We sell hand tools to training workshops, repair shops and home users, and need a mid-size bench vise with a swivel base and an anvil.
Users file, saw, drill and bend in it, and do light hammering on the anvil.

1. Volume is 4,000 a year.
2. Factory cost is at most 60 euros, painted and ready to pack.
3. The jaws are at least 90 mm wide and open at least 90 mm. Work can reach at least 50 mm down between them.
4. A 300 N pull at the end of the handle clamps with at least 10 kN at any opening. The grip stays when the hand lets go.
5. If someone pulls much harder, a cheap replaceable part gives way before a costly one breaks.
6. The moving jaw follows the handle on opening, without being pushed.
7. The gripping faces are at least 45 HRC. Gripping faces and worn threads can be replaced with ordinary hand tools.
8. The anvil offers a flat of at least 60 x 70 mm.
9. The vise turns to any angle and is locked without tools, with about 100 N of hand force. Locked, it holds against 300 N sideways anywhere along its length.
10. It bolts to the top of a bench, near the front edge, with M10 bolts. The handle must make full turns in front of that edge. The base fits within a 200 mm circle.
11. The jaw tops are at most 170 mm above the bench, for a good filing height. Closed, the vise is at most 330 mm long, handle included.
12. Mass is at most 11 kg, so that one person can carry and mount it.
13. It lives in dry workshops among filings, which must not fall on the clamping thread from above.

The designer's answer:

**What the hand does to the vise**

1. **Three load cases.** The first is 300 N on the handle with the jaws wide open. The work sits well above any screw that can be hidden from filings, so clamping also tips the moving jaw. The second is a harder pull, which something cheap must stop. The third is 300 N sideways at the far end, which tries to turn the base.

2. **Cast iron for the large pieces.** Body, front jaw, base and clamp ring are sand castings, because 4,000 a year carries patterns easily and the shapes need ribs and hollows. Base and clamp ring are EN-GJL-250 grey iron, for its price. Grey iron is brittle, so body and front jaw, which take the pull of the screw, are EN-GJS-500-7 ductile iron like the nut. It costs more but forgives overload better, and decision 7 shows the need.

**Keeping the moving jaw upright**

3. **A box slide in a tunnel.** The plates grip 70 mm above the screw, so 10 kN makes a moment of 700 N m.
   - Two 25 mm steel guide bars would be simple. At 90 mm of opening they let the jaw lean 0.55 mm at plate height, from bending alone.
   - A ductile iron slide 45 mm wide and 53 mm high, with a 32 mm channel inside, leans about 0.10 mm. It wins.
   - The channel hides screw and nut under a roof, so filings stay off the thread. It also removes about 2.4 kg (1,388 mm² x 245 mm x 7.2 g/cm³).
   - The tunnel is 48 x 55 mm, and the slide has 0.4 mm of play in each direction. At 100 mm of opening, 80 mm of slide is still under the roof.

4. **A shelf that bears near its root.** Wide open, the slide presses down on the floor in front and up on the roof behind, 119 mm apart. The force is 11.8 kN x 70 / 119 = 6.9 kN. The shelf runs 47 mm past the ribs to guide the slide in, but its flat ends 24 mm past them and the tip falls away by up to 1.5 mm. Loaded at the tip, the root would carry about 275 N m; now it carries 6.9 kN x 23.5 mm = 162 N m.

**Turning 300 N into 10 kN**

5. **Tr16 x 4 screw.** The hand pulls 152 mm from the axis, which gives 45.7 N m. At a friction of 0.15, thread and thrust washer together resist like an arm of 3.29 mm, so the screw pulls 13.9 kN. Slide friction leaves 11.8 kN at the jaws wide open.
   - Tr20 x 4 has an arm of about 3.86 mm and leaves about 10 kN, with no margin.
   - The lead angle is 5.2 degrees and the friction angle about 9, so the grip stays.
   - The weakest section is the 11 mm thread relief: 13.9 kN / 95 mm² = 146 MPa of tension. With 93 MPa of torsion (24.3 N m / 261 mm³) that makes 217 MPa, against a yield of at least 410 for drawn C45.

6. **A nut that can be changed.** A thread cut in the body would scrap the body when worn. A separate nut stands on the tunnel floor on two M12 bolts from below. Tightened to 80 N m, they hold about 10 kN by friction. Beyond that they bear in their holes, at 13.9 kN / (2 x 84 mm²) = 83 MPa of shear.

7. **The handle is the fuse.** It is 12 mm S275 bar, left soft. At 300 N it sees 300 x 140 mm / 170 mm³ = 247 MPa, so it starts to bend at about 333 N. I estimate 120 to 174 MPa in the worst casting fillets at that pull. A harder bar would pass more load to the iron.
   - The bar folds only near 565 N, and there the same fillets see 204 to 296 MPa. Grey iron, with a strength of 250, would crack first, so body and front jaw are cast in the nut's ductile iron, with 500.
   - Freshly greased, the fillets may see up to 426 MPa (296 x 17 / 11.8). That is above the iron's yield of 320, so they may stretch a little, but they should not crack, which a test must confirm. S355 bar would fold only near 730 N and raise the 426 to 550 (426 x 355 / 275), too much even for ductile iron.
   - Freshly greased, the screw pulls 36 kN at 565 N. With torsion its relief then sees about 500 MPa, above C45's yield of 410 but below its strength of 650. It may stretch before the handle folds, so it must change to a stronger steel, such as quenched and tempered 42CrMo4.

8. **A spring makes the jaw follow.** It sits round the screw, between the front wall and a washer held by a split pin. Squeezed from 32 to 24 mm, it pushes with about 92 N, estimated to be well above the drag of the greased slide.

**Gripping and hammering**

9. **Bolt-on jaw plates.** They are C45, 100 x 18 x 10 mm, with a diamond pattern and a hardened face. Each sits on a ledge, which takes downward blows, and is held by two M5 countersunk screws. M6 heads, sunk 1 mm, would leave only 1.3 mm of plate beside them; M5 leaves 2.4 mm.

10. **Anvil over the tunnel.** The space behind the fixed jaw is free, so the anvil is a 75.5 x 86 mm flat there. It has 16.5 mm of iron over the tunnel, which suits light hammering only.

**Turning and holding on the bench**

11. **A friction ring with two outside screws.** A toothed ring would hold harder but only in steps, and the brief wants any angle. One centre bolt can't be reached from above, because slide and nut are in the way. So the base's inward flange is squeezed between the body's foot and a ring below, by two M10 screws with sliding bars.
    - 100 N at 65 mm gives about 3.25 kN a screw. With dry faces at 0.15, the two friction faces hold 6.5 kN x 0.15 x (55.3 + 53 mm) = 106 N m.
    - The worst side load is 300 N at the screw's head, wide open: 300 x 0.257 m = 77 N m.

12. **Three ears.** They have 12 mm holes 74 mm from the axis. With the axis 80 mm behind the bench edge, the base stays on the bench and the handle's balls clear the edge by 53 mm.

**How the pieces are made**

- Body: cast round a core; the tunnel is broached first and locates the milling and drilling, so jaw seat and sole are true to the slide.
- Front jaw: cast round a channel core, then milled in three set-ups.
- Base and clamp ring: cast with draft and without cores, then milled.
- Nut: cast, foot milled, barrel bored and threaded.
- Lead screw: head upset, then turned and cross-drilled, which saves turning the shank down from 24 mm bar.
- Lock screws and balls: cold headed, for the same reason.
- Handle: turned from peeled bar.
- Lock bars: cropped wire, pinched after fitting.
- Jaw plates: sawn from flat bar, serrated, induction hardened and ground.
- Spring: cold coiled.
- Bought: M5 and M12 screws, both washers, split pin.
- Body, front jaw, base and clamp ring are painted, with working faces masked; the nut is oiled. Lead screw, lock screws, handle, balls and bars are nickel plated.

**Putting it together**

1. Screw a plate to each jaw.
2. Lay spring, washer and nut in the slide's channel. Pass the lead screw through thrust washer and front wall into the nut. Squeeze the spring and fit the split pin.
3. Fit the handle, and its balls with thread locker.
4. Grease thread and ways, and enter the slide. Set the nut's heel flush with the floor's rear end and run in both M12 bolts loosely. Wind the jaws shut, so that the nut lines up and the bolts bear, and tighten them.
5. Fit the base and clamp ring from below.
6. Put each bar through its lock screw, pinch its ends, and run the screws into the ring.

**Check against the brief**

- 1, volume: met; every process suits 4,000 a year.
- 2, cost: not costed. Grey iron, headed blanks and standard fasteners serve it; the dearer iron and screw steel of decision 7 work against it.
- 3, jaws: met; 100 mm wide, 100 mm of opening with 30 mm of screw still in the nut, 55 mm deep. Play lets the jaw lean about 0.24 mm when wide open.
- 4, clamping: met by calculation, 11.8 kN wide open. Freshly greased, at a friction of 0.10, it may reach 17 kN, which loads the iron more; the friction angle then falls to about 5.9 degrees, still above the lead angle of 5.2.
- 5, overload: to be tested; by calculation the handle folds before anything breaks, with up to 426 MPa in the casting fillets against 500, but the lead screw may stretch and needs the stronger steel of decision 7. The margin is thin: the bar starts to bend at about 333 N but folds only near 565 N, and bar stronger than its nominal yield raises both. Above 323 MPa (275 x 500 / 426) the fillets pass 500, so the order must cap the bar's yield. A pipe on the handle can crack a casting if it bears on the screw's head and spares the bar; the fillets must still be worked out for that.
- 6, following jaw: to be tested.
- 7, faces and wear: hardness to be tested, planned at 50 HRC on the face only; the back stays soft. Plates, nut and lead screw are replaceable, the screw once its split pin is drawn, but the vise must come off the bench, or the body off its base, to reach the nut's bolts.
- 8, anvil: met, 75.5 x 86 mm.
- 9, swivel: turns all round; holding to be tested, 106 N m calculated against 77. Oil on the friction faces would lower it, at a friction of 0.10 to 70 N m, which is too little; the manual must tell users to keep them dry.
- 10, bench: met; the base fits a 178 mm circle. Bolt heads must be on top, to pass under the body. Turned in over the bench, the handle works only in half turns, as it reaches 162 mm and the screw is 75 mm up. One side of the base has no ear.
- 11, size: met; 154 mm high, 296 mm long.
- 12, mass: about 9 kg estimated, to be weighed.
- 13, filings: met; the slide covers the thread at every opening.

**Open points**

- The vise can't be released until a handle has been folded on the ductile castings, with a screw of the stronger steel, freshly greased, without cracking them or breaking the screw.
- The 60 euros must be worked out with the ductile iron and the stronger screw steel before patterns are ordered. The bars' plating may crack where they are pinched; if a trial shows it, they must be oiled instead.

design.py (build123d, millimetres) builds the pieces and their assembly, and ends with product, the parts list, where each made piece names the folder of its shop programs. Its other words: bodies: what moves as one, the first standing still; joins: how the copies of a body hold; joints: a tree, each at 0 in the pose drawn; after: joints that move first; holds_by: the pair that keeps a setting, or hand, or load; stops: copies that meet at the end of a range; couples: gears, screws, belts and cables; springs: their two ends; order: each copy with the way it comes from, and how far; show: about six seconds of the product at work; stands: false if it is held, hung or bolted down; mounted: what a wall, door or bench holds; set: formed after fitting; comes_out: pulls right out; edge: stands at a table's edge; yearly: how many are made in a year; spec: the ratings, loads, sizes and flows of such a product; lead: screwed in along its way.

FILE: design.py
"""Bench vise with swivel base and anvil. The origin is on the bench, on the swivel axis; the slide runs along x."""
from math import cos, radians, sin, sqrt, tan

from build123d import *


# Castings. Side outlines are lists of (x, z), or (x, z, radius) at a rounded corner.
DRAFT, STOCK = 1, 2
EDGE_R, CORNER_R = 1.5, 3

# Jaws
JAW_W, JAW_LINE = 100, 59  # the plates meet at x = JAW_LINE
PLATE_T, PLATE_H, PLATE_Z = 10, 18, 145
LEDGE = PLATE_Z - PLATE_H / 2
BLOCK_BACK, BLOCK_NOSE = 21, 4.5  # the block that carries a plate, from the jaw line
BLOCK_Z0, BLOCK_Z1 = 128.5, 152.5
WING_Y, WING_Z0, WING_Z1 = 47, 105, 130  # each jaw flares from its neck to this half width
PLATE_SCREW_GAP, PLATE_SCREW_SUNK = 50, 1  # the heads lie below the teeth
PLATE_HOLE, PLATE_HEAD_D = 5.5, 11.2  # for ISO 10642 M5
PLATE_SINK = PLATE_HEAD_D + 2 * PLATE_SCREW_SUNK
PLATE_TAP, PLATE_DRILL = (5, 8.5), (4.2, 10)  # diameter and depth
TOOTH_GAP, TOOTH_DEPTH, GROOVES = 5, 0.6, 24  # diamond grip

# Body
TUNNEL_W, FLOOR, ROOF = 48, 44, 99
WALL_Y, RIB_Y, BODY_FRONT, VALLEY_Z = 29.5, 34, 41, 108
BODY_ARCH = [(38, 150, 3), (13, 132.5), (-4, VALLEY_Z, 5)]
BODY_WING = [(-9, 31), (BODY_FRONT, 45.5)]  # x and half width
ANVIL_X0, ANVIL_X1, ANVIL_W, ANVIL_Z0, ANVIL_Z1, ANVIL_CORNER = -88.5, -13, 86, 103, 115.5, 2
STRUT_TOP, STRUT_FOOT, STRUT_W = (-83, 106), (-22, 51), 11
RIB_TOP, RIB_TOE, RIB_W = (41.5, 100), (56.5, 36), 9
SHELF_X0, SHELF_X1, SHELF_Y, SHELF_TIP, SHELF_ROOT = -42, 104, 23.5, 38, 26
BEARING_END, LEAD_IN = 80, 1.5  # the slide bears near the shelf's root; the thin tip falls away and only leads it in
BLEND_R, BLEND_L = 12, 24  # from the shelf into the ribs
KEEL_X1, KEEL_Y, KEEL_TIP, KEEL_ROOT = 99, 13, 32.5, 21  # stiffens the shelf from below
FOOT_R0, FOOT_R1, FOOT_TOP = 61, 57, 33
SPIGOT_H, SPIGOT_PLAY, NOTCH_D = 3, 0.2, 20  # notched round the lock screws

# Front jaw and slide
PLAY = 0.2  # a side, off the slide
SLIDE_END, SLIDE_Y, BAND_H, WAY_END, RUN_OUT_D = -139, 22.5, 8, 50, 16
NECK_X, NECK_Y, THROAT_Z, THROAT_R, FRONT = 81, 24.5, 97.5, 11, 122
JAW_ARCH = [(80, 150, 3), (110, 131), (120, 106, 2)]
JAW_LIP = [(124.5, 103, 2), (FRONT, 95, 10)]
JAW_WING = [(77, 46), (126, 27.5)]  # x and half width
THRUST_X, THRUST_D = 120, 29
CHANNEL_R, CHANNEL_END, WALL_BORE = 16, 106, 17

# Lead screw and nut
AXIS_Z, STROKE = 75, 100
HEAD_D, HEAD_L, HEAD_CHAMFER, HANDLE_AT, HANDLE_HOLE = 24, 35, 1.5, 21.5, 12.5
SHIM_D, SHIM_T = 17, 1.5  # DIN 988 17 x 24
SHOULDER = THRUST_X + SHIM_T
SCREW_D, PITCH, FLANK_ANGLE = 16, 4, 30  # ISO 2904 Tr16 x 4, right hand
SCREW_ROOT, NUT_BORE, NUT_ROOT, GROOVE_TIP = 11.5, 12, 16.5, 1.45
SCREW_L, THREAD_L, RELIEF_D, RELIEF_W = 212, 134, 11, 6
NUT_X, NUT_L, NUT_D, NUT_MOUTH = 40, 32, 27, 18
NUT_FOOT_L, NUT_FOOT_W, NUT_FOOT_T = NUT_X - SHELF_X0, 24, 20  # its heel is flush with the floor's rear end
NUT_BOLT_D, NUT_BOLT_PITCH, NUT_BOLT_L, NUT_BOLT_HOLE, NUT_BOLT_X = 12, 1.75, 45, 13, (-3, -28)  # M12; the nut floats until they are tight
SPRING_D, SPRING_WIRE, SPRING_COILS, SPRING_L, SPRING_FREE = 23, 2.5, 4, 24, 32
WASHER_T = 2.5
PIN_HOLE, PIN_D, PIN_L, PIN_EYE = 3.2, 2.9, 22, 5.8  # ISO 1234 split pin
WASHER_X = CHANNEL_END - SPRING_L - WASHER_T
PIN_X = WASHER_X - PIN_D / 2

# Handle
HANDLE_D, HANDLE_L, BALL_D, HANDLE_TILT = 12, 156, 20, 65
BALL_SEAT = sqrt(BALL_D**2 - HANDLE_D**2) / 2
HANDLE_OUT = HANDLE_L / 2 + BALL_SEAT - HEAD_D / 2 - sqrt(BALL_D**2 - HANDLE_HOLE**2) / 2  # slid until a ball meets the head
STUD_D, STUD_PITCH, STUD_L, STUD_NECK_D, STUD_NECK_L = 8, 1.25, 10, 6.3, 2  # M8
BALL_TAP, BALL_DRILL = (STUD_D, 12), (6.8, 14)  # diameter and depth

# Base and swivel lock
BASE_H, BASE_R0, BASE_R1, RIM_R, RIM_H = 22, 61, 60, 66, 8.5
EAR_AT, EAR_R, EAR_H, EAR_BLEND, RIM_BLEND, EAR_TURN = 74, 14.5, 11.5, 15, 32, 34
EAR_ANGLES = (EAR_TURN, EAR_TURN + 90, EAR_TURN + 180)
PAD_D, EAR_HOLE, EAR_SINK = 25, 12, 15  # for M10 bench bolts
BORE_R, RECESS_R, RECESS_H = 51, 55.5, 16.5
RING_R0, RING_R1, RING_T, RING_RIM, RING_BOSS_R = 44, 55, 15, 6, 9
LOCK_Y, LOCK_TURN = 45, 223
LOCK_SEAT, LOCK_SEAT_D = 30.5, 18  # spot-faced into the foot
BOLT_D, BOLT_PITCH, BOLT_HOLE, LOCK_L, LOCK_THREAD = 10, 1.5, 11, 28, 20  # M10 lock screws
LOCK_HEAD_D, LOCK_HEAD_H, LOCK_DOME_R, LOCK_EDGE_R, BAR_AT, BAR_HOLE = 16, 32, 32, 1, 24, 6.3
BAR_D, BAR_L, PINCH_L, PINCH_W, PINCH_T = 6, 80, 5.5, 7.5, 3.8
BAR_OUT = 27.4  # slid until a pinched end meets the head; that end then swings well clear of the body's wall

UP = (Align.CENTER, Align.CENTER, Align.MIN)
DOWN = (Align.CENTER, Align.CENTER, Align.MAX)
plate_screws = (-PLATE_SCREW_GAP / 2, PLATE_SCREW_GAP / 2)
groove_spots = [TOOTH_GAP * (k - (GROOVES - 1) / 2) for k in range(GROOVES)]
lock_spots = [(0, -LOCK_Y), (0, LOCK_Y)]
nut_bolts = [(x, 0) for x in NUT_BOLT_X]
ear_spots = [(EAR_AT * cos(radians(a)), EAR_AT * sin(radians(a))) for a in EAR_ANGLES]


def cut_away(x0, x1, y, z0, z1):
    """Removes the box from x0 to x1, -y to y and z0 to z1."""
    with Locations(((x0 + x1) / 2, 0, (z0 + z1) / 2)):
        Box(abs(x1 - x0), 2 * y, z1 - z0, mode=Mode.SUBTRACT)


def cut_to_width(x0, x1, width, z0):
    """Removes both sides of what lies from x0 to x1, above z0."""
    with Locations([((x0 + x1) / 2, side * width, z0) for side in (-1, 1)]):
        Box(x1 - x0, width, 40, align=UP, mode=Mode.SUBTRACT)


def blind_hole(*steps):
    """Steps of (diameter, depth): a thread, if any, then the drilled hole, which ends in a 140 degree point."""
    for d, depth in steps:
        Cylinder(d / 2, depth, align=DOWN, mode=Mode.SUBTRACT)
    with Locations((0, 0, -depth)):
        Cone(0, d / 2, d / 2 * tan(radians(20)), align=DOWN, mode=Mode.SUBTRACT)


def corners(x0, x1, z0, z1):
    return [(x0, z0), (x1, z0), (x1, z1), (x0, z1)]


def drafted(outline, y, edge_r=0, arch=()):
    """A side outline, closed by an arch if it has one, drawn out to -y and y with draft from the parting plane."""
    with BuildPart() as piece:
        with BuildSketch(Plane.XZ) as side:
            with BuildLine():
                if arch:
                    ThreePointArc([p[:2] for p in arch])
                Polyline([p[:2] for p in (*arch[2:], *outline, *arch[:1])], close=not arch)
            make_face()
            for x, z, radius in [p for p in (*outline, *arch) if len(p) == 3]:
                fillet(side.vertices().sort_by_distance((x, z, 0))[0], radius)
        extrude(amount=y, dir=(0, -1, 0))
        draft(piece.faces().sort_by(Axis.Y)[1:-1], Plane.XZ, DRAFT)
        if edge_r:
            fillet(piece.edges().group_by(Axis.Y)[0], edge_r)
        mirror(about=Plane.XZ)
    return piece.part


def horn(outline, arch, neck_y, wing):
    """A jaw's arched back: a side outline, flared from the neck and tapered in plan."""
    far = 200
    with BuildPart() as piece:
        add(drafted(outline, WING_Y + 1, arch=arch))
        with BuildSketch(Plane.YZ):
            with BuildLine():
                Polyline((WING_Y, WING_Z1), (WING_Y, far), (0, far), (0, 0), (neck_y, 0), (neck_y, WING_Z0))
                TangentArc((neck_y, WING_Z0), (WING_Y, WING_Z1), tangent=(0, 1))
            make_face()
        extrude(amount=far, both=True, mode=Mode.INTERSECT)
        with BuildSketch():
            with BuildLine():
                Polyline((-far, 0), (-far, wing[0][1]), *wing, (far, wing[1][1]), (far, 0), close=True)
            make_face()
        extrude(amount=far, mode=Mode.INTERSECT)
        back = piece.faces().filter_by(GeomType.CONE).sort_by(SortBy.AREA)[-1]
        fillet(back.edges().sort_by(Axis.Y)[-1], EDGE_R)
        mirror(about=Plane.XZ)
    return piece.part


def jaw_block(way):
    """The block behind a plate, as cast; way is -1 for the fixed jaw and 1 for the front jaw."""
    back, nose, seat = (JAW_LINE + way * x for x in (BLOCK_BACK, BLOCK_NOSE, PLATE_T - STOCK - 1))
    ledge, top = LEDGE + STOCK + 1, BLOCK_Z1 + STOCK + 1
    return drafted([(back, BLOCK_Z0), (nose, BLOCK_Z0), (nose, ledge), (seat, ledge + 3), (seat, top), (back, top)], JAW_W / 2 + STOCK)


def machine_jaw(way):
    """Top, ends, plate seat and screw holes of a jaw block."""
    seat, x0, x1 = JAW_LINE + way * PLATE_T, JAW_LINE - BLOCK_BACK - 5, JAW_LINE + BLOCK_BACK + 5
    cut_away(x0, x1, JAW_W, BLOCK_Z1, BLOCK_Z1 + 10)
    cut_away(seat, JAW_LINE, JAW_W, LEDGE, BLOCK_Z1)
    cut_to_width(x0, x1, JAW_W, BLOCK_Z0 - 1)
    with Locations([Plane((seat, y, PLATE_Z), z_dir=(-way, 0, 0)) for y in plate_screws]):
        blind_hole(PLATE_TAP, PLATE_DRILL)


def ribbed_sides():
    """The tunnel's sides out to the ribs, with a sunk panel between the ribs and a sunk window over the anvil's strut."""
    (rib_x, rib_z), (toe_x, _), (strut_x, strut_z), (tip_x, tip_z) = RIB_TOP, RIB_TOE, STRUT_FOOT, STRUT_TOP
    low, high = FOOT_TOP - 0.7, tip_z + 10
    panel = [(ANVIL_X1, low, 4), (toe_x - RIB_W, low, 4), (rib_x - RIB_W - 5, high), (ANVIL_X1 - 1, high)]
    window = [(strut_x, strut_z + STRUT_W, CORNER_R), (strut_x, high), (tip_x + 1, high)]
    with BuildPart() as sides:
        add(drafted([STRUT_TOP, (*STRUT_FOOT, 6), (strut_x, BASE_H), (toe_x - 12, BASE_H), (*RIB_TOE, 10), (*RIB_TOP, CORNER_R), (0, rib_z), (ANVIL_X1 + 4, tip_z)], RIB_Y, EDGE_R))
        with Locations([(0, side * (WALL_Y + 5.9), 0) for side in (-1, 1)]):
            add([drafted(outline, 6, 2.5) for outline in (panel, window)], mode=Mode.SUBTRACT)
        rims = [e for e in sides.edges(Select.LAST) if e.length > 30 and abs(e.center().Y) > RIB_Y - 0.01]
        fillet(sorted(rims, key=lambda e: tuple(e.center())), 1.2)
    return sides.part


def shelf():
    """The tunnel's floor and the front shelf as cast. The shelf widens at its root and sweeps up into the ribs."""
    toe_x, _ = RIB_TOE
    root, floor = toe_x - 8, FLOOR + STOCK + 0.5
    with BuildPart() as ledge:
        add(drafted([(root, SHELF_ROOT), (SHELF_X1 - 2, SHELF_TIP, 2), (SHELF_X1, FLOOR - LEAD_IN), (toe_x - 1, FLOOR, BLEND_R), (root, FLOOR + BLEND_L)], RIB_Y + 1))
        with BuildSketch():
            with BuildLine():
                Polyline((toe_x + BLEND_L, SHELF_Y), (FRONT, SHELF_Y), (FRONT, 0), (root - 1, 0), (root - 1, RIB_Y))
                TangentArc((toe_x + BLEND_L, SHELF_Y), (root - 1, RIB_Y), tangent=(-1, 0))
            make_face()
        extrude(amount=ROOF, mode=Mode.INTERSECT)
        under = ledge.faces().sort_by(Axis.Z)[0]
        fillet(under.edges().sort_by(Axis.Y)[-1], EDGE_R)
        mirror(about=Plane.XZ)
        # the floor, with stock for the broach as far as the slide bears, and the keel
        add(drafted([(SHELF_X0, SHELF_ROOT), (root, SHELF_ROOT), (BEARING_END + 8, FLOOR - 3), (BEARING_END - 6, floor), (SHELF_X0, floor)], SHELF_Y - 0.5, EDGE_R))
        add(drafted([(root, KEEL_ROOT), (KEEL_X1 - 2, KEEL_TIP, CORNER_R), (KEEL_X1, FLOOR - 3), (root, FLOOR - 3)], KEEL_Y, EDGE_R))
    return ledge.part


def round_foot():
    """The foot as cast; its sole and top have draft from the parting plane."""
    sole = BASE_H - SPIGOT_H - STOCK
    with BuildPart() as foot:
        with Locations((0, 0, sole - 1)):
            Cone(FOOT_R0, FOOT_R1, FOOT_TOP - sole + 2, arc_size=180, align=(Align.CENTER, Align.MIN, Align.MIN))
        add(drafted(corners(-RIM_R, RIM_R, sole - 0.5, FOOT_TOP), RIM_R), mode=Mode.INTERSECT)
        fillet(foot.edges().filter_by(GeomType.ELLIPSE).sort_by(Axis.Z)[-1], EDGE_R)
        mirror(about=Plane.XZ)
    return foot.part


def cast_body():
    """The body with its machining stock, before the tunnel is cored."""
    (toe_x, toe_z), (strut_x, strut_z), (tip_x, tip_z) = RIB_TOE, STRUT_FOOT, STRUT_TOP
    with BuildPart() as body:
        # walls and fixed jaw
        valley = [(ANVIL_X1 + 1, VALLEY_Z, CORNER_R), (ANVIL_X1 - 2, ANVIL_Z1 - 1)]
        rear = [(tip_x + 3, tip_z + 1), (strut_x + 3, strut_z), (strut_x + 3, SHELF_ROOT)]
        front = [(toe_x - 12, SHELF_ROOT), (toe_x - 4, toe_z), (BODY_FRONT + 0.5, ROOF - 1), (BODY_FRONT + 0.5, BLOCK_Z0 - 6, 6), (BODY_FRONT + 6, BLOCK_Z0 + 2), (BODY_FRONT, BLOCK_Z1 + 2)]
        add(horn(valley + rear + front, BODY_ARCH, WALL_Y, BODY_WING))
        add(ribbed_sides())
        add(shelf())
        add(round_foot())
        # anvil, with its front corners broken, and jaw block
        add(drafted(corners(ANVIL_X0, ANVIL_X1, ANVIL_Z0, ANVIL_Z1 + STOCK + 1), ANVIL_W / 2 + STOCK))
        chamfer([body.edges().sort_by_distance((ANVIL_X1, side * ANVIL_W, VALLEY_Z))[0] for side in (-1, 1)], ANVIL_CORNER + STOCK)
        add(jaw_block(-1))
    return body.part


def make_body():
    with BuildPart() as body:
        add(cast_body())
        cut_away(ANVIL_X0, SHELF_X1 + 1, TUNNEL_W / 2, FLOOR, ROOF)
        machine_jaw(-1)
        # anvil
        cut_away(ANVIL_X0 - 1, ANVIL_X1 + 1, ANVIL_W, ANVIL_Z1, ANVIL_Z1 + 10)
        cut_to_width(ANVIL_X0 - 1, ANVIL_X1 + 1, ANVIL_W, ANVIL_Z0 - 1)
        # sole and spigot
        cut_away(-RIM_R, RIM_R, RIM_R, 0, BASE_H)
        with BuildSketch(Plane.XY.offset(BASE_H)):
            Circle(BORE_R - SPIGOT_PLAY)
            with Locations([(x, 1.25 * y) for x, y in lock_spots]):
                SlotCenterToCenter(LOCK_Y / 2, NOTCH_D, rotation=90, mode=Mode.SUBTRACT)
        extrude(amount=-SPIGOT_H)
        # seats and holes of the lock screws, and holes of the nut's bolts
        with Locations(lock_spots):
            Cylinder(BOLT_HOLE / 2, FLOOR, align=UP, mode=Mode.SUBTRACT)
        with Locations([(x, y, LOCK_SEAT) for x, y in lock_spots]):
            Cylinder(LOCK_SEAT_D / 2, 10, align=UP, mode=Mode.SUBTRACT)
        with Locations(nut_bolts):
            Cylinder(NUT_BOLT_HOLE / 2, FLOOR, align=UP, mode=Mode.SUBTRACT)
    return body.part


def channel():
    """The room for screw and nut under the slide, open below and behind."""
    with BuildPart() as room:
        with BuildSketch(Plane.YZ.offset(CHANNEL_END)):
            with Locations((0, AXIS_Z)):
                Circle(CHANNEL_R)
                Rectangle(2 * CHANNEL_R, AXIS_Z, align=(Align.CENTER, Align.MAX))
        extrude(amount=SLIDE_END - CHANNEL_END - 25)
    return room.part


def cast_front_jaw():
    """The front jaw with its machining stock, before the channel is cored."""
    low, band = FLOOR - STOCK, ROOF - BAND_H
    with BuildPart() as jaw:
        under = [(FRONT, low), (NECK_X, low), (NECK_X, band), (WAY_END - 5, band)]
        throat = [(WAY_END - 5, THROAT_Z), (NECK_X, THROAT_Z, THROAT_R), (NECK_X, BLOCK_Z0 - 4, 6), (NECK_X - 8, BLOCK_Z0 + 2), (NECK_X - 4, BLOCK_Z1 + 2)]
        add(horn(JAW_LIP + under + throat, JAW_ARCH, NECK_Y, JAW_WING))
        add(jaw_block(1))
        # slide, and the guide band along its top
        add(drafted(corners(SLIDE_END, NECK_X + 5, low, THROAT_Z - 2), SLIDE_Y))
        add(drafted(corners(SLIDE_END, WAY_END, band, ROOF + STOCK), TUNNEL_W / 2 + STOCK))
    return jaw.part


def make_front_jaw():
    with BuildPart() as jaw:
        add(cast_front_jaw())
        add(channel(), mode=Mode.SUBTRACT)
        machine_jaw(1)
        # ways: underside, top, and a band on each side
        cut_away(SLIDE_END - 1, FRONT + 1, TUNNEL_W, 0, FLOOR + PLAY)
        cut_away(SLIDE_END - 1, WAY_END + 1, TUNNEL_W, ROOF - PLAY, ROOF + 10)
        with BuildSketch(Plane.XY.offset(ROOF)):
            with Locations([((SLIDE_END + WAY_END) / 2, side * (TUNNEL_W / 2 - PLAY + RUN_OUT_D / 2)) for side in (-1, 1)]):
                SlotCenterToCenter(WAY_END - SLIDE_END + 2, RUN_OUT_D)
        extrude(amount=-BAND_H - 1, mode=Mode.SUBTRACT)
        # thrust face and bore
        with Locations(Plane((THRUST_X, 0, AXIS_Z), z_dir=(1, 0, 0))):
            Cylinder(THRUST_D / 2, 10, align=UP, mode=Mode.SUBTRACT)
            Cylinder(WALL_BORE / 2, THRUST_X - CHANNEL_END + 2, align=DOWN, mode=Mode.SUBTRACT)
    return jaw.part


def eared(ring_r, ear_r, blend, top):
    """A round plate of the base that sweeps out into the three ears."""
    with BuildPart() as plate:
        with BuildSketch(Plane.XY.offset(-STOCK)) as plan:
            Circle(ring_r)
            with Locations(ear_spots):
                Circle(ear_r)
            fillet([v for v in plan.vertices() if abs(Vector(v).length - ring_r) < 0.01], blend)
        extrude(amount=top + STOCK)
        draft(plate.faces().sort_by(Axis.Z)[1:-1], Plane.XY, 2 * DRAFT)
        fillet(plate.edges().group_by(Axis.Z)[-1], 1)
    return plate.part


def cast_base():
    """The base with its machining stock, before recess and bore."""
    with BuildPart() as base:
        with BuildSketch(Plane.XZ):
            Polygon((0, 0), (BASE_R0 + 2, 0), (BASE_R0 + 2, RIM_H - 1), (BASE_R0, RIM_H + 2), (BASE_R1, BASE_H + STOCK), (0, BASE_H + STOCK), align=None)
        revolve(axis=Axis.Z)
        add(eared(RIM_R, EAR_R + 0.5, RIM_BLEND, RIM_H))
        add(eared(BASE_R0 - 0.2, EAR_R, EAR_BLEND, EAR_H - 1))
        with Locations([(x, y, RIM_H) for x, y in ear_spots]):
            Cone(PAD_D / 2, PAD_D / 2 - 0.3, EAR_H - RIM_H + STOCK, align=UP)
    return base.part


def make_base():
    with BuildPart() as base:
        add(cast_base())
        Cylinder(2 * RIM_R, BASE_H, align=UP, mode=Mode.INTERSECT)
        Cylinder(RECESS_R, RECESS_H, align=UP, mode=Mode.SUBTRACT)
        Cylinder(BORE_R, BASE_H, align=UP, mode=Mode.SUBTRACT)
        with Locations([(x, y, EAR_H) for x, y in ear_spots]):
            Cylinder(PAD_D / 2, BASE_H, align=UP, mode=Mode.SUBTRACT)
            CounterSinkHole(EAR_HOLE / 2, EAR_SINK / 2, counter_sink_angle=90)
    return base.part

def cast_clamp_ring():
    """The ring with stock on its clamping face, which is z = 0, and round its rim."""
    parting = Plane.XY.offset(STOCK)
    with BuildPart() as ring:
        with BuildSketch(parting) as plan:
            Circle(RING_R1 - 0.5)
            Circle(RING_R0, mode=Mode.SUBTRACT)
            with Locations(lock_spots):
                Circle(RING_BOSS_R)
            fillet([v for v in plan.vertices() if abs(v.X) < RING_BOSS_R + 1 and abs(v.Y) > 1], 2 * CORNER_R)
        extrude(amount=-RING_T - STOCK)
        with BuildSketch(parting):
            Circle(RING_R1 + STOCK)
            Circle(RING_R1 - STOCK, mode=Mode.SUBTRACT)
        extrude(amount=-RING_RIM - STOCK)
        draft(ring.faces().filter_by(GeomType.CYLINDER), parting, -2 * DRAFT)
    return ring.part


def make_clamp_ring():
    with BuildPart() as ring:
        add(cast_clamp_ring())
        Cylinder(RING_R1, RING_T, align=DOWN, mode=Mode.INTERSECT)
        with Locations(lock_spots):
            Hole(BOLT_D / 2)
    return ring.part

def thread_grooves(root_d, open_d, start, turns):
    """The turns of a trapezoidal groove about z, from its root out to open_d."""
    wide = GROOVE_TIP + abs(open_d - root_d) * tan(radians(FLANK_ANGLE / 2))
    with BuildPart() as turn:
        with BuildLine() as path:
            Helix(PITCH, PITCH, root_d / 2)
        with BuildSketch(Plane.XZ):
            with BuildLine():
                Polyline((root_d / 2, -GROOVE_TIP / 2), (open_d / 2, -wide / 2), (open_d / 2, wide / 2), (root_d / 2, GROOVE_TIP / 2), close=True)
            make_face()
        sweep(path=path.line, is_frenet=True)
    return [Pos(0, 0, start + k * PITCH) * turn.part for k in range(turns)]


def cast_main_nut():
    """The nut with stock under its foot and on its front face, whose middle is the origin."""
    low, top = FLOOR - AXIS_Z - STOCK, FLOOR - AXIS_Z + NUT_FOOT_T
    with BuildPart() as nut:
        Cylinder(NUT_D / 2, 3 * NUT_L, rotation=(0, 90, 0))
        add(drafted(corners(-NUT_L, STOCK, -NUT_D, NUT_D), NUT_D), mode=Mode.INTERSECT)
        add(drafted([(-1, 0), (-1, low), (-NUT_FOOT_L, low), (-NUT_FOOT_L, top, CORNER_R), (1 - NUT_L, top, CORNER_R), (1 - NUT_L, 0)], NUT_FOOT_W / 2))
    return nut.part


def make_main_nut():
    sole = FLOOR - AXIS_Z
    front = Plane((0, 0, 0), x_dir=(0, 0, -1), z_dir=(1, 0, 0))
    with BuildPart() as nut:
        add(cast_main_nut())
        cut_away(-NUT_FOOT_L - 1, 0, NUT_D, sole - 5, sole)
        cut_away(0, 5, NUT_D, -NUT_D, NUT_D)
        with Locations([Plane((x - NUT_X, 0, sole), z_dir=(0, 0, -1)) for x in NUT_BOLT_X]):
            CounterSinkHole(NUT_BOLT_D / 2, NUT_BOLT_HOLE / 2, counter_sink_angle=90)
        with Locations(front):
            CounterSinkHole(NUT_BORE / 2, NUT_MOUTH / 2, counter_sink_angle=90)
        with Locations(Plane((-NUT_L, 0, 0), z_dir=(-1, 0, 0))):
            Cone(0, NUT_MOUTH / 2, NUT_MOUTH / 2, align=DOWN, mode=Mode.SUBTRACT)
        add([front * turn for turn in thread_grooves(NUT_ROOT, NUT_BORE - 1, -NUT_L - PITCH, NUT_L // PITCH + 2)], mode=Mode.SUBTRACT)
    return nut.part


def make_lead_screw():
    """The origin is the middle of the head's shoulder; the shank points to -z."""
    r, neck, head, end = SCREW_D / 2, RELIEF_D / 2, HEAD_D / 2, THREAD_L - SCREW_L
    start = -SCREW_L - 1.5 * PITCH + (NUT_X - SHOULDER + SCREW_L - PITCH * HANDLE_TILT / 360) % PITCH  # in step with the nut
    with BuildPart() as screw:
        with BuildSketch(Plane.XZ):
            Polygon((0, -SCREW_L), (neck, -SCREW_L), (r, r - neck - SCREW_L), (r, end), (neck, end), (neck, end + RELIEF_W), (r, end + RELIEF_W), (r, 0),
                    (head, 0), (head, HEAD_L - HEAD_CHAMFER), (head - HEAD_CHAMFER, HEAD_L), (0, HEAD_L), align=None)
        revolve(axis=Axis.Z)
        with Locations(Plane((0, 0, HANDLE_AT), z_dir=(1, 0, 0))):
            Hole(HANDLE_HOLE / 2)
        with Locations(Plane((0, 0, PIN_X - SHOULDER), z_dir=(0, 1, 0))):
            Hole(PIN_HOLE / 2)
        add(thread_grooves(SCREW_ROOT, SCREW_D + 1, start, int((end + RELIEF_W - 1 - start) / PITCH)), mode=Mode.SUBTRACT)
    return screw.part


def make_handle():
    end, r, neck = HANDLE_L / 2, STUD_D / 2, STUD_NECK_D / 2
    with BuildPart() as handle:
        with BuildSketch(Plane.XZ):
            Polygon((0, 0), (HANDLE_D / 2, 0), (HANDLE_D / 2, end), (neck, end), (neck, end + STUD_NECK_L),
                    (r, end + STUD_NECK_L), (r, end + STUD_L - 1), (r - 1, end + STUD_L), (0, end + STUD_L), align=None)
            mirror(about=Plane.XZ)
        revolve(axis=Axis.Z)
    return handle.part


def make_ball_end():
    with BuildPart() as ball:
        with Locations((0, 0, -BALL_SEAT)):
            Sphere(BALL_D / 2)
        split(bisect_by=Plane.XY, keep=Keep.BOTTOM)
        blind_hole(BALL_TAP, BALL_DRILL)
    return ball.part


def make_lock_screw():
    with BuildPart() as screw:
        Cylinder(LOCK_HEAD_D / 2, LOCK_HEAD_H + 1, align=UP)
        with Locations((0, 0, LOCK_HEAD_H)):
            Sphere(LOCK_DOME_R, align=DOWN, mode=Mode.INTERSECT)
        fillet(screw.edges().filter_by(GeomType.CIRCLE).sort_by(SortBy.LENGTH)[-2:].sort_by(Axis.Z)[-1], LOCK_EDGE_R)
        Cylinder(BOLT_D / 2, LOCK_L, align=DOWN)
        chamfer(screw.edges().sort_by(Axis.Z)[0], 1)
        with Locations(Plane((0, 0, BAR_AT), z_dir=(1, 0, 0))):
            Hole(BAR_HOLE / 2)
    return screw.part


def make_lock_bar():
    with BuildPart() as bar:
        Cylinder(BAR_D / 2, BAR_L - 1.5 * PINCH_L, rotation=(0, 90, 0))
        chamfer(bar.edges().filter_by(GeomType.CIRCLE), BAR_D / 4)
        with BuildSketch(Plane.XZ):
            with GridLocations(BAR_L - PINCH_L, 0, 2, 1):
                Ellipse(PINCH_L / 2, PINCH_W / 2)
        extrude(amount=PINCH_T / 2, both=True)
    return bar.part


def make_jaw_plate():
    """The gripping face is z = 0; the plate's length lies along x."""
    with BuildPart() as plate:
        Box(JAW_W, PLATE_H, PLATE_T, align=DOWN)
        for way in (1, -1):
            with BuildSketch(*[Plane((x, 0, 0), x_dir=(1, -way, 0), z_dir=(-way, -1, 0)) for x in groove_spots]):
                RegularPolygon(TOOTH_DEPTH, 4)
            extrude(amount=PLATE_H, both=True, mode=Mode.SUBTRACT)
        with Locations([(x, 0) for x in plate_screws]):
            CounterSinkHole(PLATE_HOLE / 2, PLATE_SINK / 2, counter_sink_angle=90)
    return plate.part


def sleeve(bore, outside, length):
    with BuildPart() as ring:
        Cylinder(outside / 2, length, align=UP)
        Hole(bore / 2)
    return ring.part


def make_spring():
    return sleeve(SPRING_D - 2 * SPRING_WIRE, SPRING_D, SPRING_L)


def make_thrust_washer():
    return sleeve(SHIM_D, HEAD_D, SHIM_T)


def make_seat_washer():
    """ISO 7092 M16."""
    return sleeve(17, 28, WASHER_T)


def make_cross_pin():
    """ISO 1234 split pin with its legs spread; the origin is on the screw's axis."""
    r, clear = PIN_D / 2, SCREW_D / 2 + 1
    with BuildPart() as pin:
        with Locations(Location((0, 0, -clear), (0, 135, 0))):
            Cylinder(r, PIN_L - SCREW_D - 1, align=UP)
            Box(PIN_D, PIN_D, PIN_L, align=(Align.MAX, Align.CENTER, Align.MIN), mode=Mode.INTERSECT)
        mirror(about=Plane.YZ)
        Cylinder(r, 2 * clear + 1)
        with Locations((0, 0, clear - 0.5 + PIN_EYE / 2)):
            Torus(PIN_EYE / 2 - 1, 1, rotation=(90, 0, 0))
    return pin.part


def make_plate_screw():
    """ISO 10642 M5 x 16."""
    r, head = PLATE_TAP[0] / 2, PLATE_HEAD_D / 2
    with BuildPart() as screw:
        Cylinder(r, 16, align=DOWN)
        chamfer(screw.edges().sort_by(Axis.Z)[0], 0.5)
        Cone(r, head, head - r, align=DOWN)
        with BuildSketch():
            RegularPolygon(1.5, 6, major_radius=False)
        extrude(amount=-2.2, mode=Mode.SUBTRACT)
    return screw.part


def make_nut_bolt():
    """ISO 4017 M12 x 45, class 8.8."""
    with BuildPart() as bolt:
        Cylinder(NUT_BOLT_D / 2, NUT_BOLT_L, align=DOWN)
        chamfer(bolt.edges().sort_by(Axis.Z)[0], 0.6)
        with BuildSketch():
            RegularPolygon(9, 6, major_radius=False)
        extrude(amount=7.5)
    return bolt.part


handle_way = Vector(0, -sin(radians(HANDLE_TILT)), -cos(radians(HANDLE_TILT)))
pin_way = Vector(1, 0, 0).cross(handle_way)
bar_way = Vector(cos(radians(LOCK_TURN)), sin(radians(LOCK_TURN)), 0)


def on_screw(x):
    return Plane((x, 0, AXIS_Z), x_dir=handle_way, z_dir=(1, 0, 0)).location


if __name__ == "__main__":
    plate, plate_screw, nut_bolt = make_jaw_plate(), make_plate_screw(), make_nut_bolt()
    ball, lock, bar = make_ball_end(), make_lock_screw(), make_lock_bar()
    at_plates = [Plane((JAW_LINE, 0, PLATE_Z), x_dir=(0, 1, 0), z_dir=(way, 0, 0)).location for way in (1, -1)]
    at_handle = on_screw(SHOULDER + HANDLE_AT) * Pos(HANDLE_OUT, 0, 0) * Rot(0, 90, 0)
    at_locks = [Pos(x, y, LOCK_SEAT) * Rot(0, 0, LOCK_TURN + turn) for (x, y), turn in zip(lock_spots, (0, 180))]
    assembly = Compound(children=[
        Location() * make_base(),  # Base-1
        Location() * make_body(),  # Body-1
        Pos(0, 0, RECESS_H) * make_clamp_ring(),  # Clamp ring-1
        *[at * lock for at in at_locks],  # Lock screw
        *[at * Pos(BAR_OUT, 0, BAR_AT) * bar for at in at_locks],  # Lock bar
        Pos(NUT_X, 0, AXIS_Z) * make_main_nut(),  # Main nut-1
        *[Pos(x, y, BASE_H - SPIGOT_H) * Rot(180, 0, 0) * nut_bolt for x, y in nut_bolts],  # Nut bolt
        Location() * make_front_jaw(),  # Front jaw-1
        *[at * plate for at in at_plates],  # Jaw plate
        *[at * Pos(x, 0, -PLATE_SCREW_SUNK) * plate_screw for at in at_plates for x in plate_screws],  # Plate screw
        on_screw(SHOULDER) * make_lead_screw(),  # Lead screw-1
        on_screw(THRUST_X) * make_thrust_washer(),  # Thrust washer-1
        on_screw(CHANNEL_END - SPRING_L) * make_spring(),  # Spring-1
        on_screw(WASHER_X) * make_seat_washer(),  # Seat washer-1
        on_screw(PIN_X) * Rot(-90, 0, 0) * make_cross_pin(),  # Cross pin-1
        at_handle * make_handle(),  # Handle-1
        *[at_handle * Rot(turn, 0, 0) * Pos(0, 0, -HANDLE_L / 2) * ball for turn in (0, 180)],  # Ball end
    ])

GREY = "#5e5e62 paint"  # hammered; anvil, ways, jaw tops, swivel seats and threads are masked and stay bare
LOCK_SWING = 360 - LOCK_TURN  # one swing of a bar; slid through at each half turn, it winds its screw right out
SLACK = {"far lock": LOCK_SWING, "near lock": LOCK_SWING}
product = {
    "name": "Bench vise with swivel base and anvil",
    "yearly": 4000,
    "pieces": {  # grey iron is EN-GJL-250, ductile iron EN-GJS-500-7, and C45 is bright drawn
        "Base": {"folder": "base", "material": "cast iron", "finish": GREY},
        "Body": {"folder": "body", "material": "ductile iron", "finish": GREY},
        "Front jaw": {"folder": "front_jaw", "material": "ductile iron", "finish": GREY},
        "Clamp ring": {"folder": "clamp_ring", "material": "cast iron", "finish": GREY,  # its clamping face stays bare and dry
                       "threads": [{"male": False, "d": BOLT_D, "pitch": BOLT_PITCH, "from": [x, y, 0], "to": [x, y, -RING_T]} for x, y in lock_spots]},
        "Main nut": {"folder": "main_nut", "material": "ductile iron", "finish": "cast iron",
                     "threads": [{"male": False, "d": NUT_BOLT_D, "pitch": NUT_BOLT_PITCH, "from": [x - NUT_X, 0, FLOOR - AXIS_Z], "to": [x - NUT_X, 0, FLOOR - AXIS_Z + NUT_FOOT_T]} for x in NUT_BOLT_X]},
        "Lead screw": {"folder": "lead_screw", "material": "steel C45", "finish": "nickel"},
        "Handle": {"folder": "handle", "material": "structural steel S275", "finish": "nickel",
                   "threads": [{"male": True, "d": STUD_D, "pitch": STUD_PITCH, "from": [0, 0, end * (HANDLE_L / 2 + STUD_NECK_L)], "to": [0, 0, end * (HANDLE_L / 2 + STUD_L)]} for end in (-1, 1)]},
        "Ball end": {"folder": "ball_end", "material": "cold-heading steel C10C", "finish": "nickel",
                     "threads": [{"male": False, "d": STUD_D, "pitch": STUD_PITCH, "from": [0, 0, 0], "to": [0, 0, -BALL_TAP[1]]}]},
        "Lock screw": {"folder": "lock_screw", "material": "cold-heading steel C10C", "finish": "nickel",
                       "threads": [{"male": True, "d": BOLT_D, "pitch": BOLT_PITCH, "from": [0, 0, LOCK_THREAD - LOCK_L], "to": [0, 0, -LOCK_L]}]},
        "Lock bar": {"folder": "lock_bar", "material": "steel C45", "finish": "nickel", "set": True},
        "Jaw plate": {"folder": "jaw_plate", "material": "steel C45", "finish": "steel"},
        "Spring": {"folder": "spring", "material": "spring steel", "finish": "steel"},
        "Plate screw": {"bought": "ISO10642 M5x16"},
        "Nut bolt": {"bought": "ISO4017 M12x45"},
        "Seat washer": {"bought": "small washer ISO 7092 M16, 17 x 28 x 2.5", "material": "steel DC01", "finish": "zinc steel", "grams": 8},
        "Thrust washer": {"bought": "support washer DIN 988 17 x 24 x 1.5", "material": "spring steel", "finish": "blackened steel", "grams": 3},
        "Cross pin": {"bought": "split pin ISO 1234 3.2 x 22", "material": "mild steel S235", "finish": "zinc steel", "grams": 1.3, "set": True},
    },
    "bodies": {
        "base": ["Base-1"],
        "body": ["Body-1", "Main nut-1", "Nut bolt-1", "Nut bolt-2", "Jaw plate-1", "Plate screw-1", "Plate screw-2"],
        "jaw": ["Front jaw-1", "Jaw plate-2", "Plate screw-3", "Plate screw-4", "Spring-1"],
        "screw": ["Lead screw-1", "Thrust washer-1", "Seat washer-1", "Cross pin-1"],
        "handle": ["Handle-1", "Ball end-1", "Ball end-2"],
        "ring": ["Clamp ring-1"],
        "near lock": ["Lock screw-1"], "near bar": ["Lock bar-1"],
        "far lock": ["Lock screw-2"], "far bar": ["Lock bar-2"],
    },
    "joins": [
        *[[f"Ball end-{k}", "Handle-1", "glue"] for k in (1, 2)],  # screwed on with thread locker
    ],
    "joints": [
        {"name": "swivel", "type": "hinge", "on": "base", "moves": "body", "at": [0, 0, BASE_H], "axis": [0, 0, 1], "after": SLACK, "holds_by": ["Clamp ring-1", "Base-1"]},
        # the rated stroke; 30 mm further on the screw leaves the nut and the slide pulls out
        {"name": "jaw", "type": "slide", "on": "body", "moves": "jaw", "at": [JAW_LINE, 0, AXIS_Z], "axis": [1, 0, 0], "range": [0, STROKE], "comes_out": True},
        # the spring's friction holds the idle screw; under load its thread locks itself
        {"name": "screw", "type": "hinge", "on": "jaw", "moves": "screw", "at": [SHOULDER, 0, AXIS_Z], "axis": [1, 0, 0], "range": [0, 360 * STROKE / PITCH], "holds_by": ["Thrust washer-1", "Front jaw-1"]},
        {"name": "handle", "type": "slide", "on": "screw", "moves": "handle", "at": [SHOULDER + HANDLE_AT, 0, AXIS_Z], "axis": list(-handle_way), "range": [0, 2 * HANDLE_OUT], "holds_by": "hand"},
        # both locks are screws in the ring, slackened in either order; here the far one rises first, then the near one lets the ring down
        {"name": "ring", "type": "slide", "on": "body", "moves": "ring", "at": [0, 0, RECESS_H], "axis": [0, 0, -1], "range": [0, BOLT_PITCH * LOCK_SWING / 360], "comes_out": True},
        {"name": "far lock", "type": "screw", "on": "ring", "moves": "far lock", "at": [0, LOCK_Y, LOCK_SEAT], "axis": [0, 0, 1], "pitch": BOLT_PITCH, "range": [0, LOCK_SWING]},
        {"name": "near lock", "type": "hinge", "on": "body", "moves": "near lock", "at": [0, -LOCK_Y, LOCK_SEAT], "axis": [0, 0, 1], "range": [0, LOCK_SWING], "after": {"far lock": LOCK_SWING}},
        {"name": "far bar", "type": "slide", "on": "far lock", "moves": "far bar", "at": [0, LOCK_Y, LOCK_SEAT + BAR_AT], "axis": list(bar_way), "range": [0, 2 * BAR_OUT], "after": {"far lock": LOCK_SWING}},
        {"name": "near bar", "type": "slide", "on": "near lock", "moves": "near bar", "at": [0, -LOCK_Y, LOCK_SEAT + BAR_AT], "axis": list(-bar_way), "range": [0, 2 * BAR_OUT], "after": SLACK},
    ],
    "stops": [
        {"joint": "jaw", "at": 0, "between": ["Jaw plate-1", "Jaw plate-2"]},
        {"joint": "handle", "at": 0, "between": ["Ball end-1", "Lead screw-1"]},
        {"joint": "handle", "at": 2 * HANDLE_OUT, "between": ["Ball end-2", "Lead screw-1"]},
        *[{"joint": joint, "at": at, "between": [f"Lock bar-{k}", f"Lock screw-{k}"]} for k, joint in ((1, "near bar"), (2, "far bar")) for at in (0, 2 * BAR_OUT)],
    ],
    "couples": [
        {"follows": "jaw", "drive": "screw", "ratio": PITCH / 360, "between": ["Main nut-1", "Lead screw-1"]},
        {"follows": "ring", "drive": "near lock", "ratio": BOLT_PITCH / 360, "between": ["Clamp ring-1", "Lock screw-1"]},
    ],
    "springs": [{"copy": "Spring-1", "from": ["jaw", [CHANNEL_END, 0, AXIS_Z]], "to": ["screw", [CHANNEL_END - SPRING_L, 0, AXIS_Z]]}],
    "order": [
        {"put": ["Body-1"]},
        {"put": ["Jaw plate-1"], "from": [1, 0, 0], "travel": 20},
        {"put": ["Plate screw-1", "Plate screw-2"], "from": [1, 0, 0], "travel": 20},
        {"group": "slide", "steps": [
            {"put": ["Front jaw-1"]},
            {"put": ["Jaw plate-2"], "from": [-1, 0, 0], "travel": 20},
            {"put": ["Plate screw-3", "Plate screw-4"], "from": [-1, 0, 0], "travel": 20},
            {"put": ["Spring-1"], "from": [0, 0, -1], "travel": 50},  # goes in at its free length and is squeezed for the cross pin
            {"put": ["Seat washer-1"], "from": [0, 0, -1], "travel": 50},
            {"put": ["Main nut-1"], "from": [0, 0, -1], "travel": 50},
            {"put": ["Thrust washer-1"], "from": [1, 0, 0], "travel": 10},
            {"put": ["Lead screw-1"], "path": [[THREAD_L - 2, 0, 0], [SCREW_L - THREAD_L + 10, 0, 0]], "lead": PITCH, "at": [NUT_X, 0, AXIS_Z]},
            {"put": ["Cross pin-1"], "path": [list(pin_way * (SCREW_D + PIN_L + 1) / 2), [0, 0, -40]]},  # its legs are then spread
            {"put": ["Handle-1"], "from": list(handle_way), "travel": 40},
            {"put": ["Ball end-1"], "from": list(-handle_way), "travel": 15},
            {"put": ["Ball end-2"], "from": list(handle_way), "travel": 15},
        ]},
        {"put": ["@slide"], "from": [1, 0, 0], "travel": 250},  # thread, thrust washer and ways are greased
        # run in loosely; with the jaws wound shut the nut lines up and the bolts bear in their holes; then tightened to 80 N m
        {"put": ["Nut bolt-1", "Nut bolt-2"], "from": [0, 0, -1], "travel": 50},
        {"put": ["Base-1"], "from": [0, 0, -1], "travel": 20},
        {"put": ["Clamp ring-1"], "from": [0, 0, -1], "travel": 25},
        {"group": "near lock", "steps": [{"put": ["Lock screw-1"]}, {"put": ["Lock bar-1"], "from": list(bar_way), "travel": 30}]},
        {"put": ["@near lock"], "from": [0, 0, 1], "travel": 35},
        {"group": "far lock", "steps": [{"put": ["Lock screw-2"]}, {"put": ["Lock bar-2"], "from": list(-bar_way), "travel": 30}]},
        {"put": ["@far lock"], "from": [0, 0, 1], "travel": 35},
    ],
    "show": [
        {"move": {"screw": 5400}, "seconds": 2.2, "steady": True},
        {"move": {"screw": 0}, "seconds": 2.2, "steady": True},
        {"move": SLACK, "seconds": 0.6},
        {"move": {"swivel": -35}, "seconds": 0.9},
        {"move": {"far lock": 0, "near lock": 0}, "seconds": 0.6},
    ],
    "stands": False,
    "mounted": ["Base-1"],
    "edge": [1, 0, 80],
    "spec": {
        "size": [310, None, 160],
        "grams": 9000,
        "work": [{"drive": "screw", "by": "arm", "out": "jaw", "travel": STROKE, "newtons": 12000}],
        "loads": [{"joint": "screw", "newtons": 300}, {"joint": "near lock", "newtons": 100}, {"joint": "far lock", "newtons": 100}],
    },
}
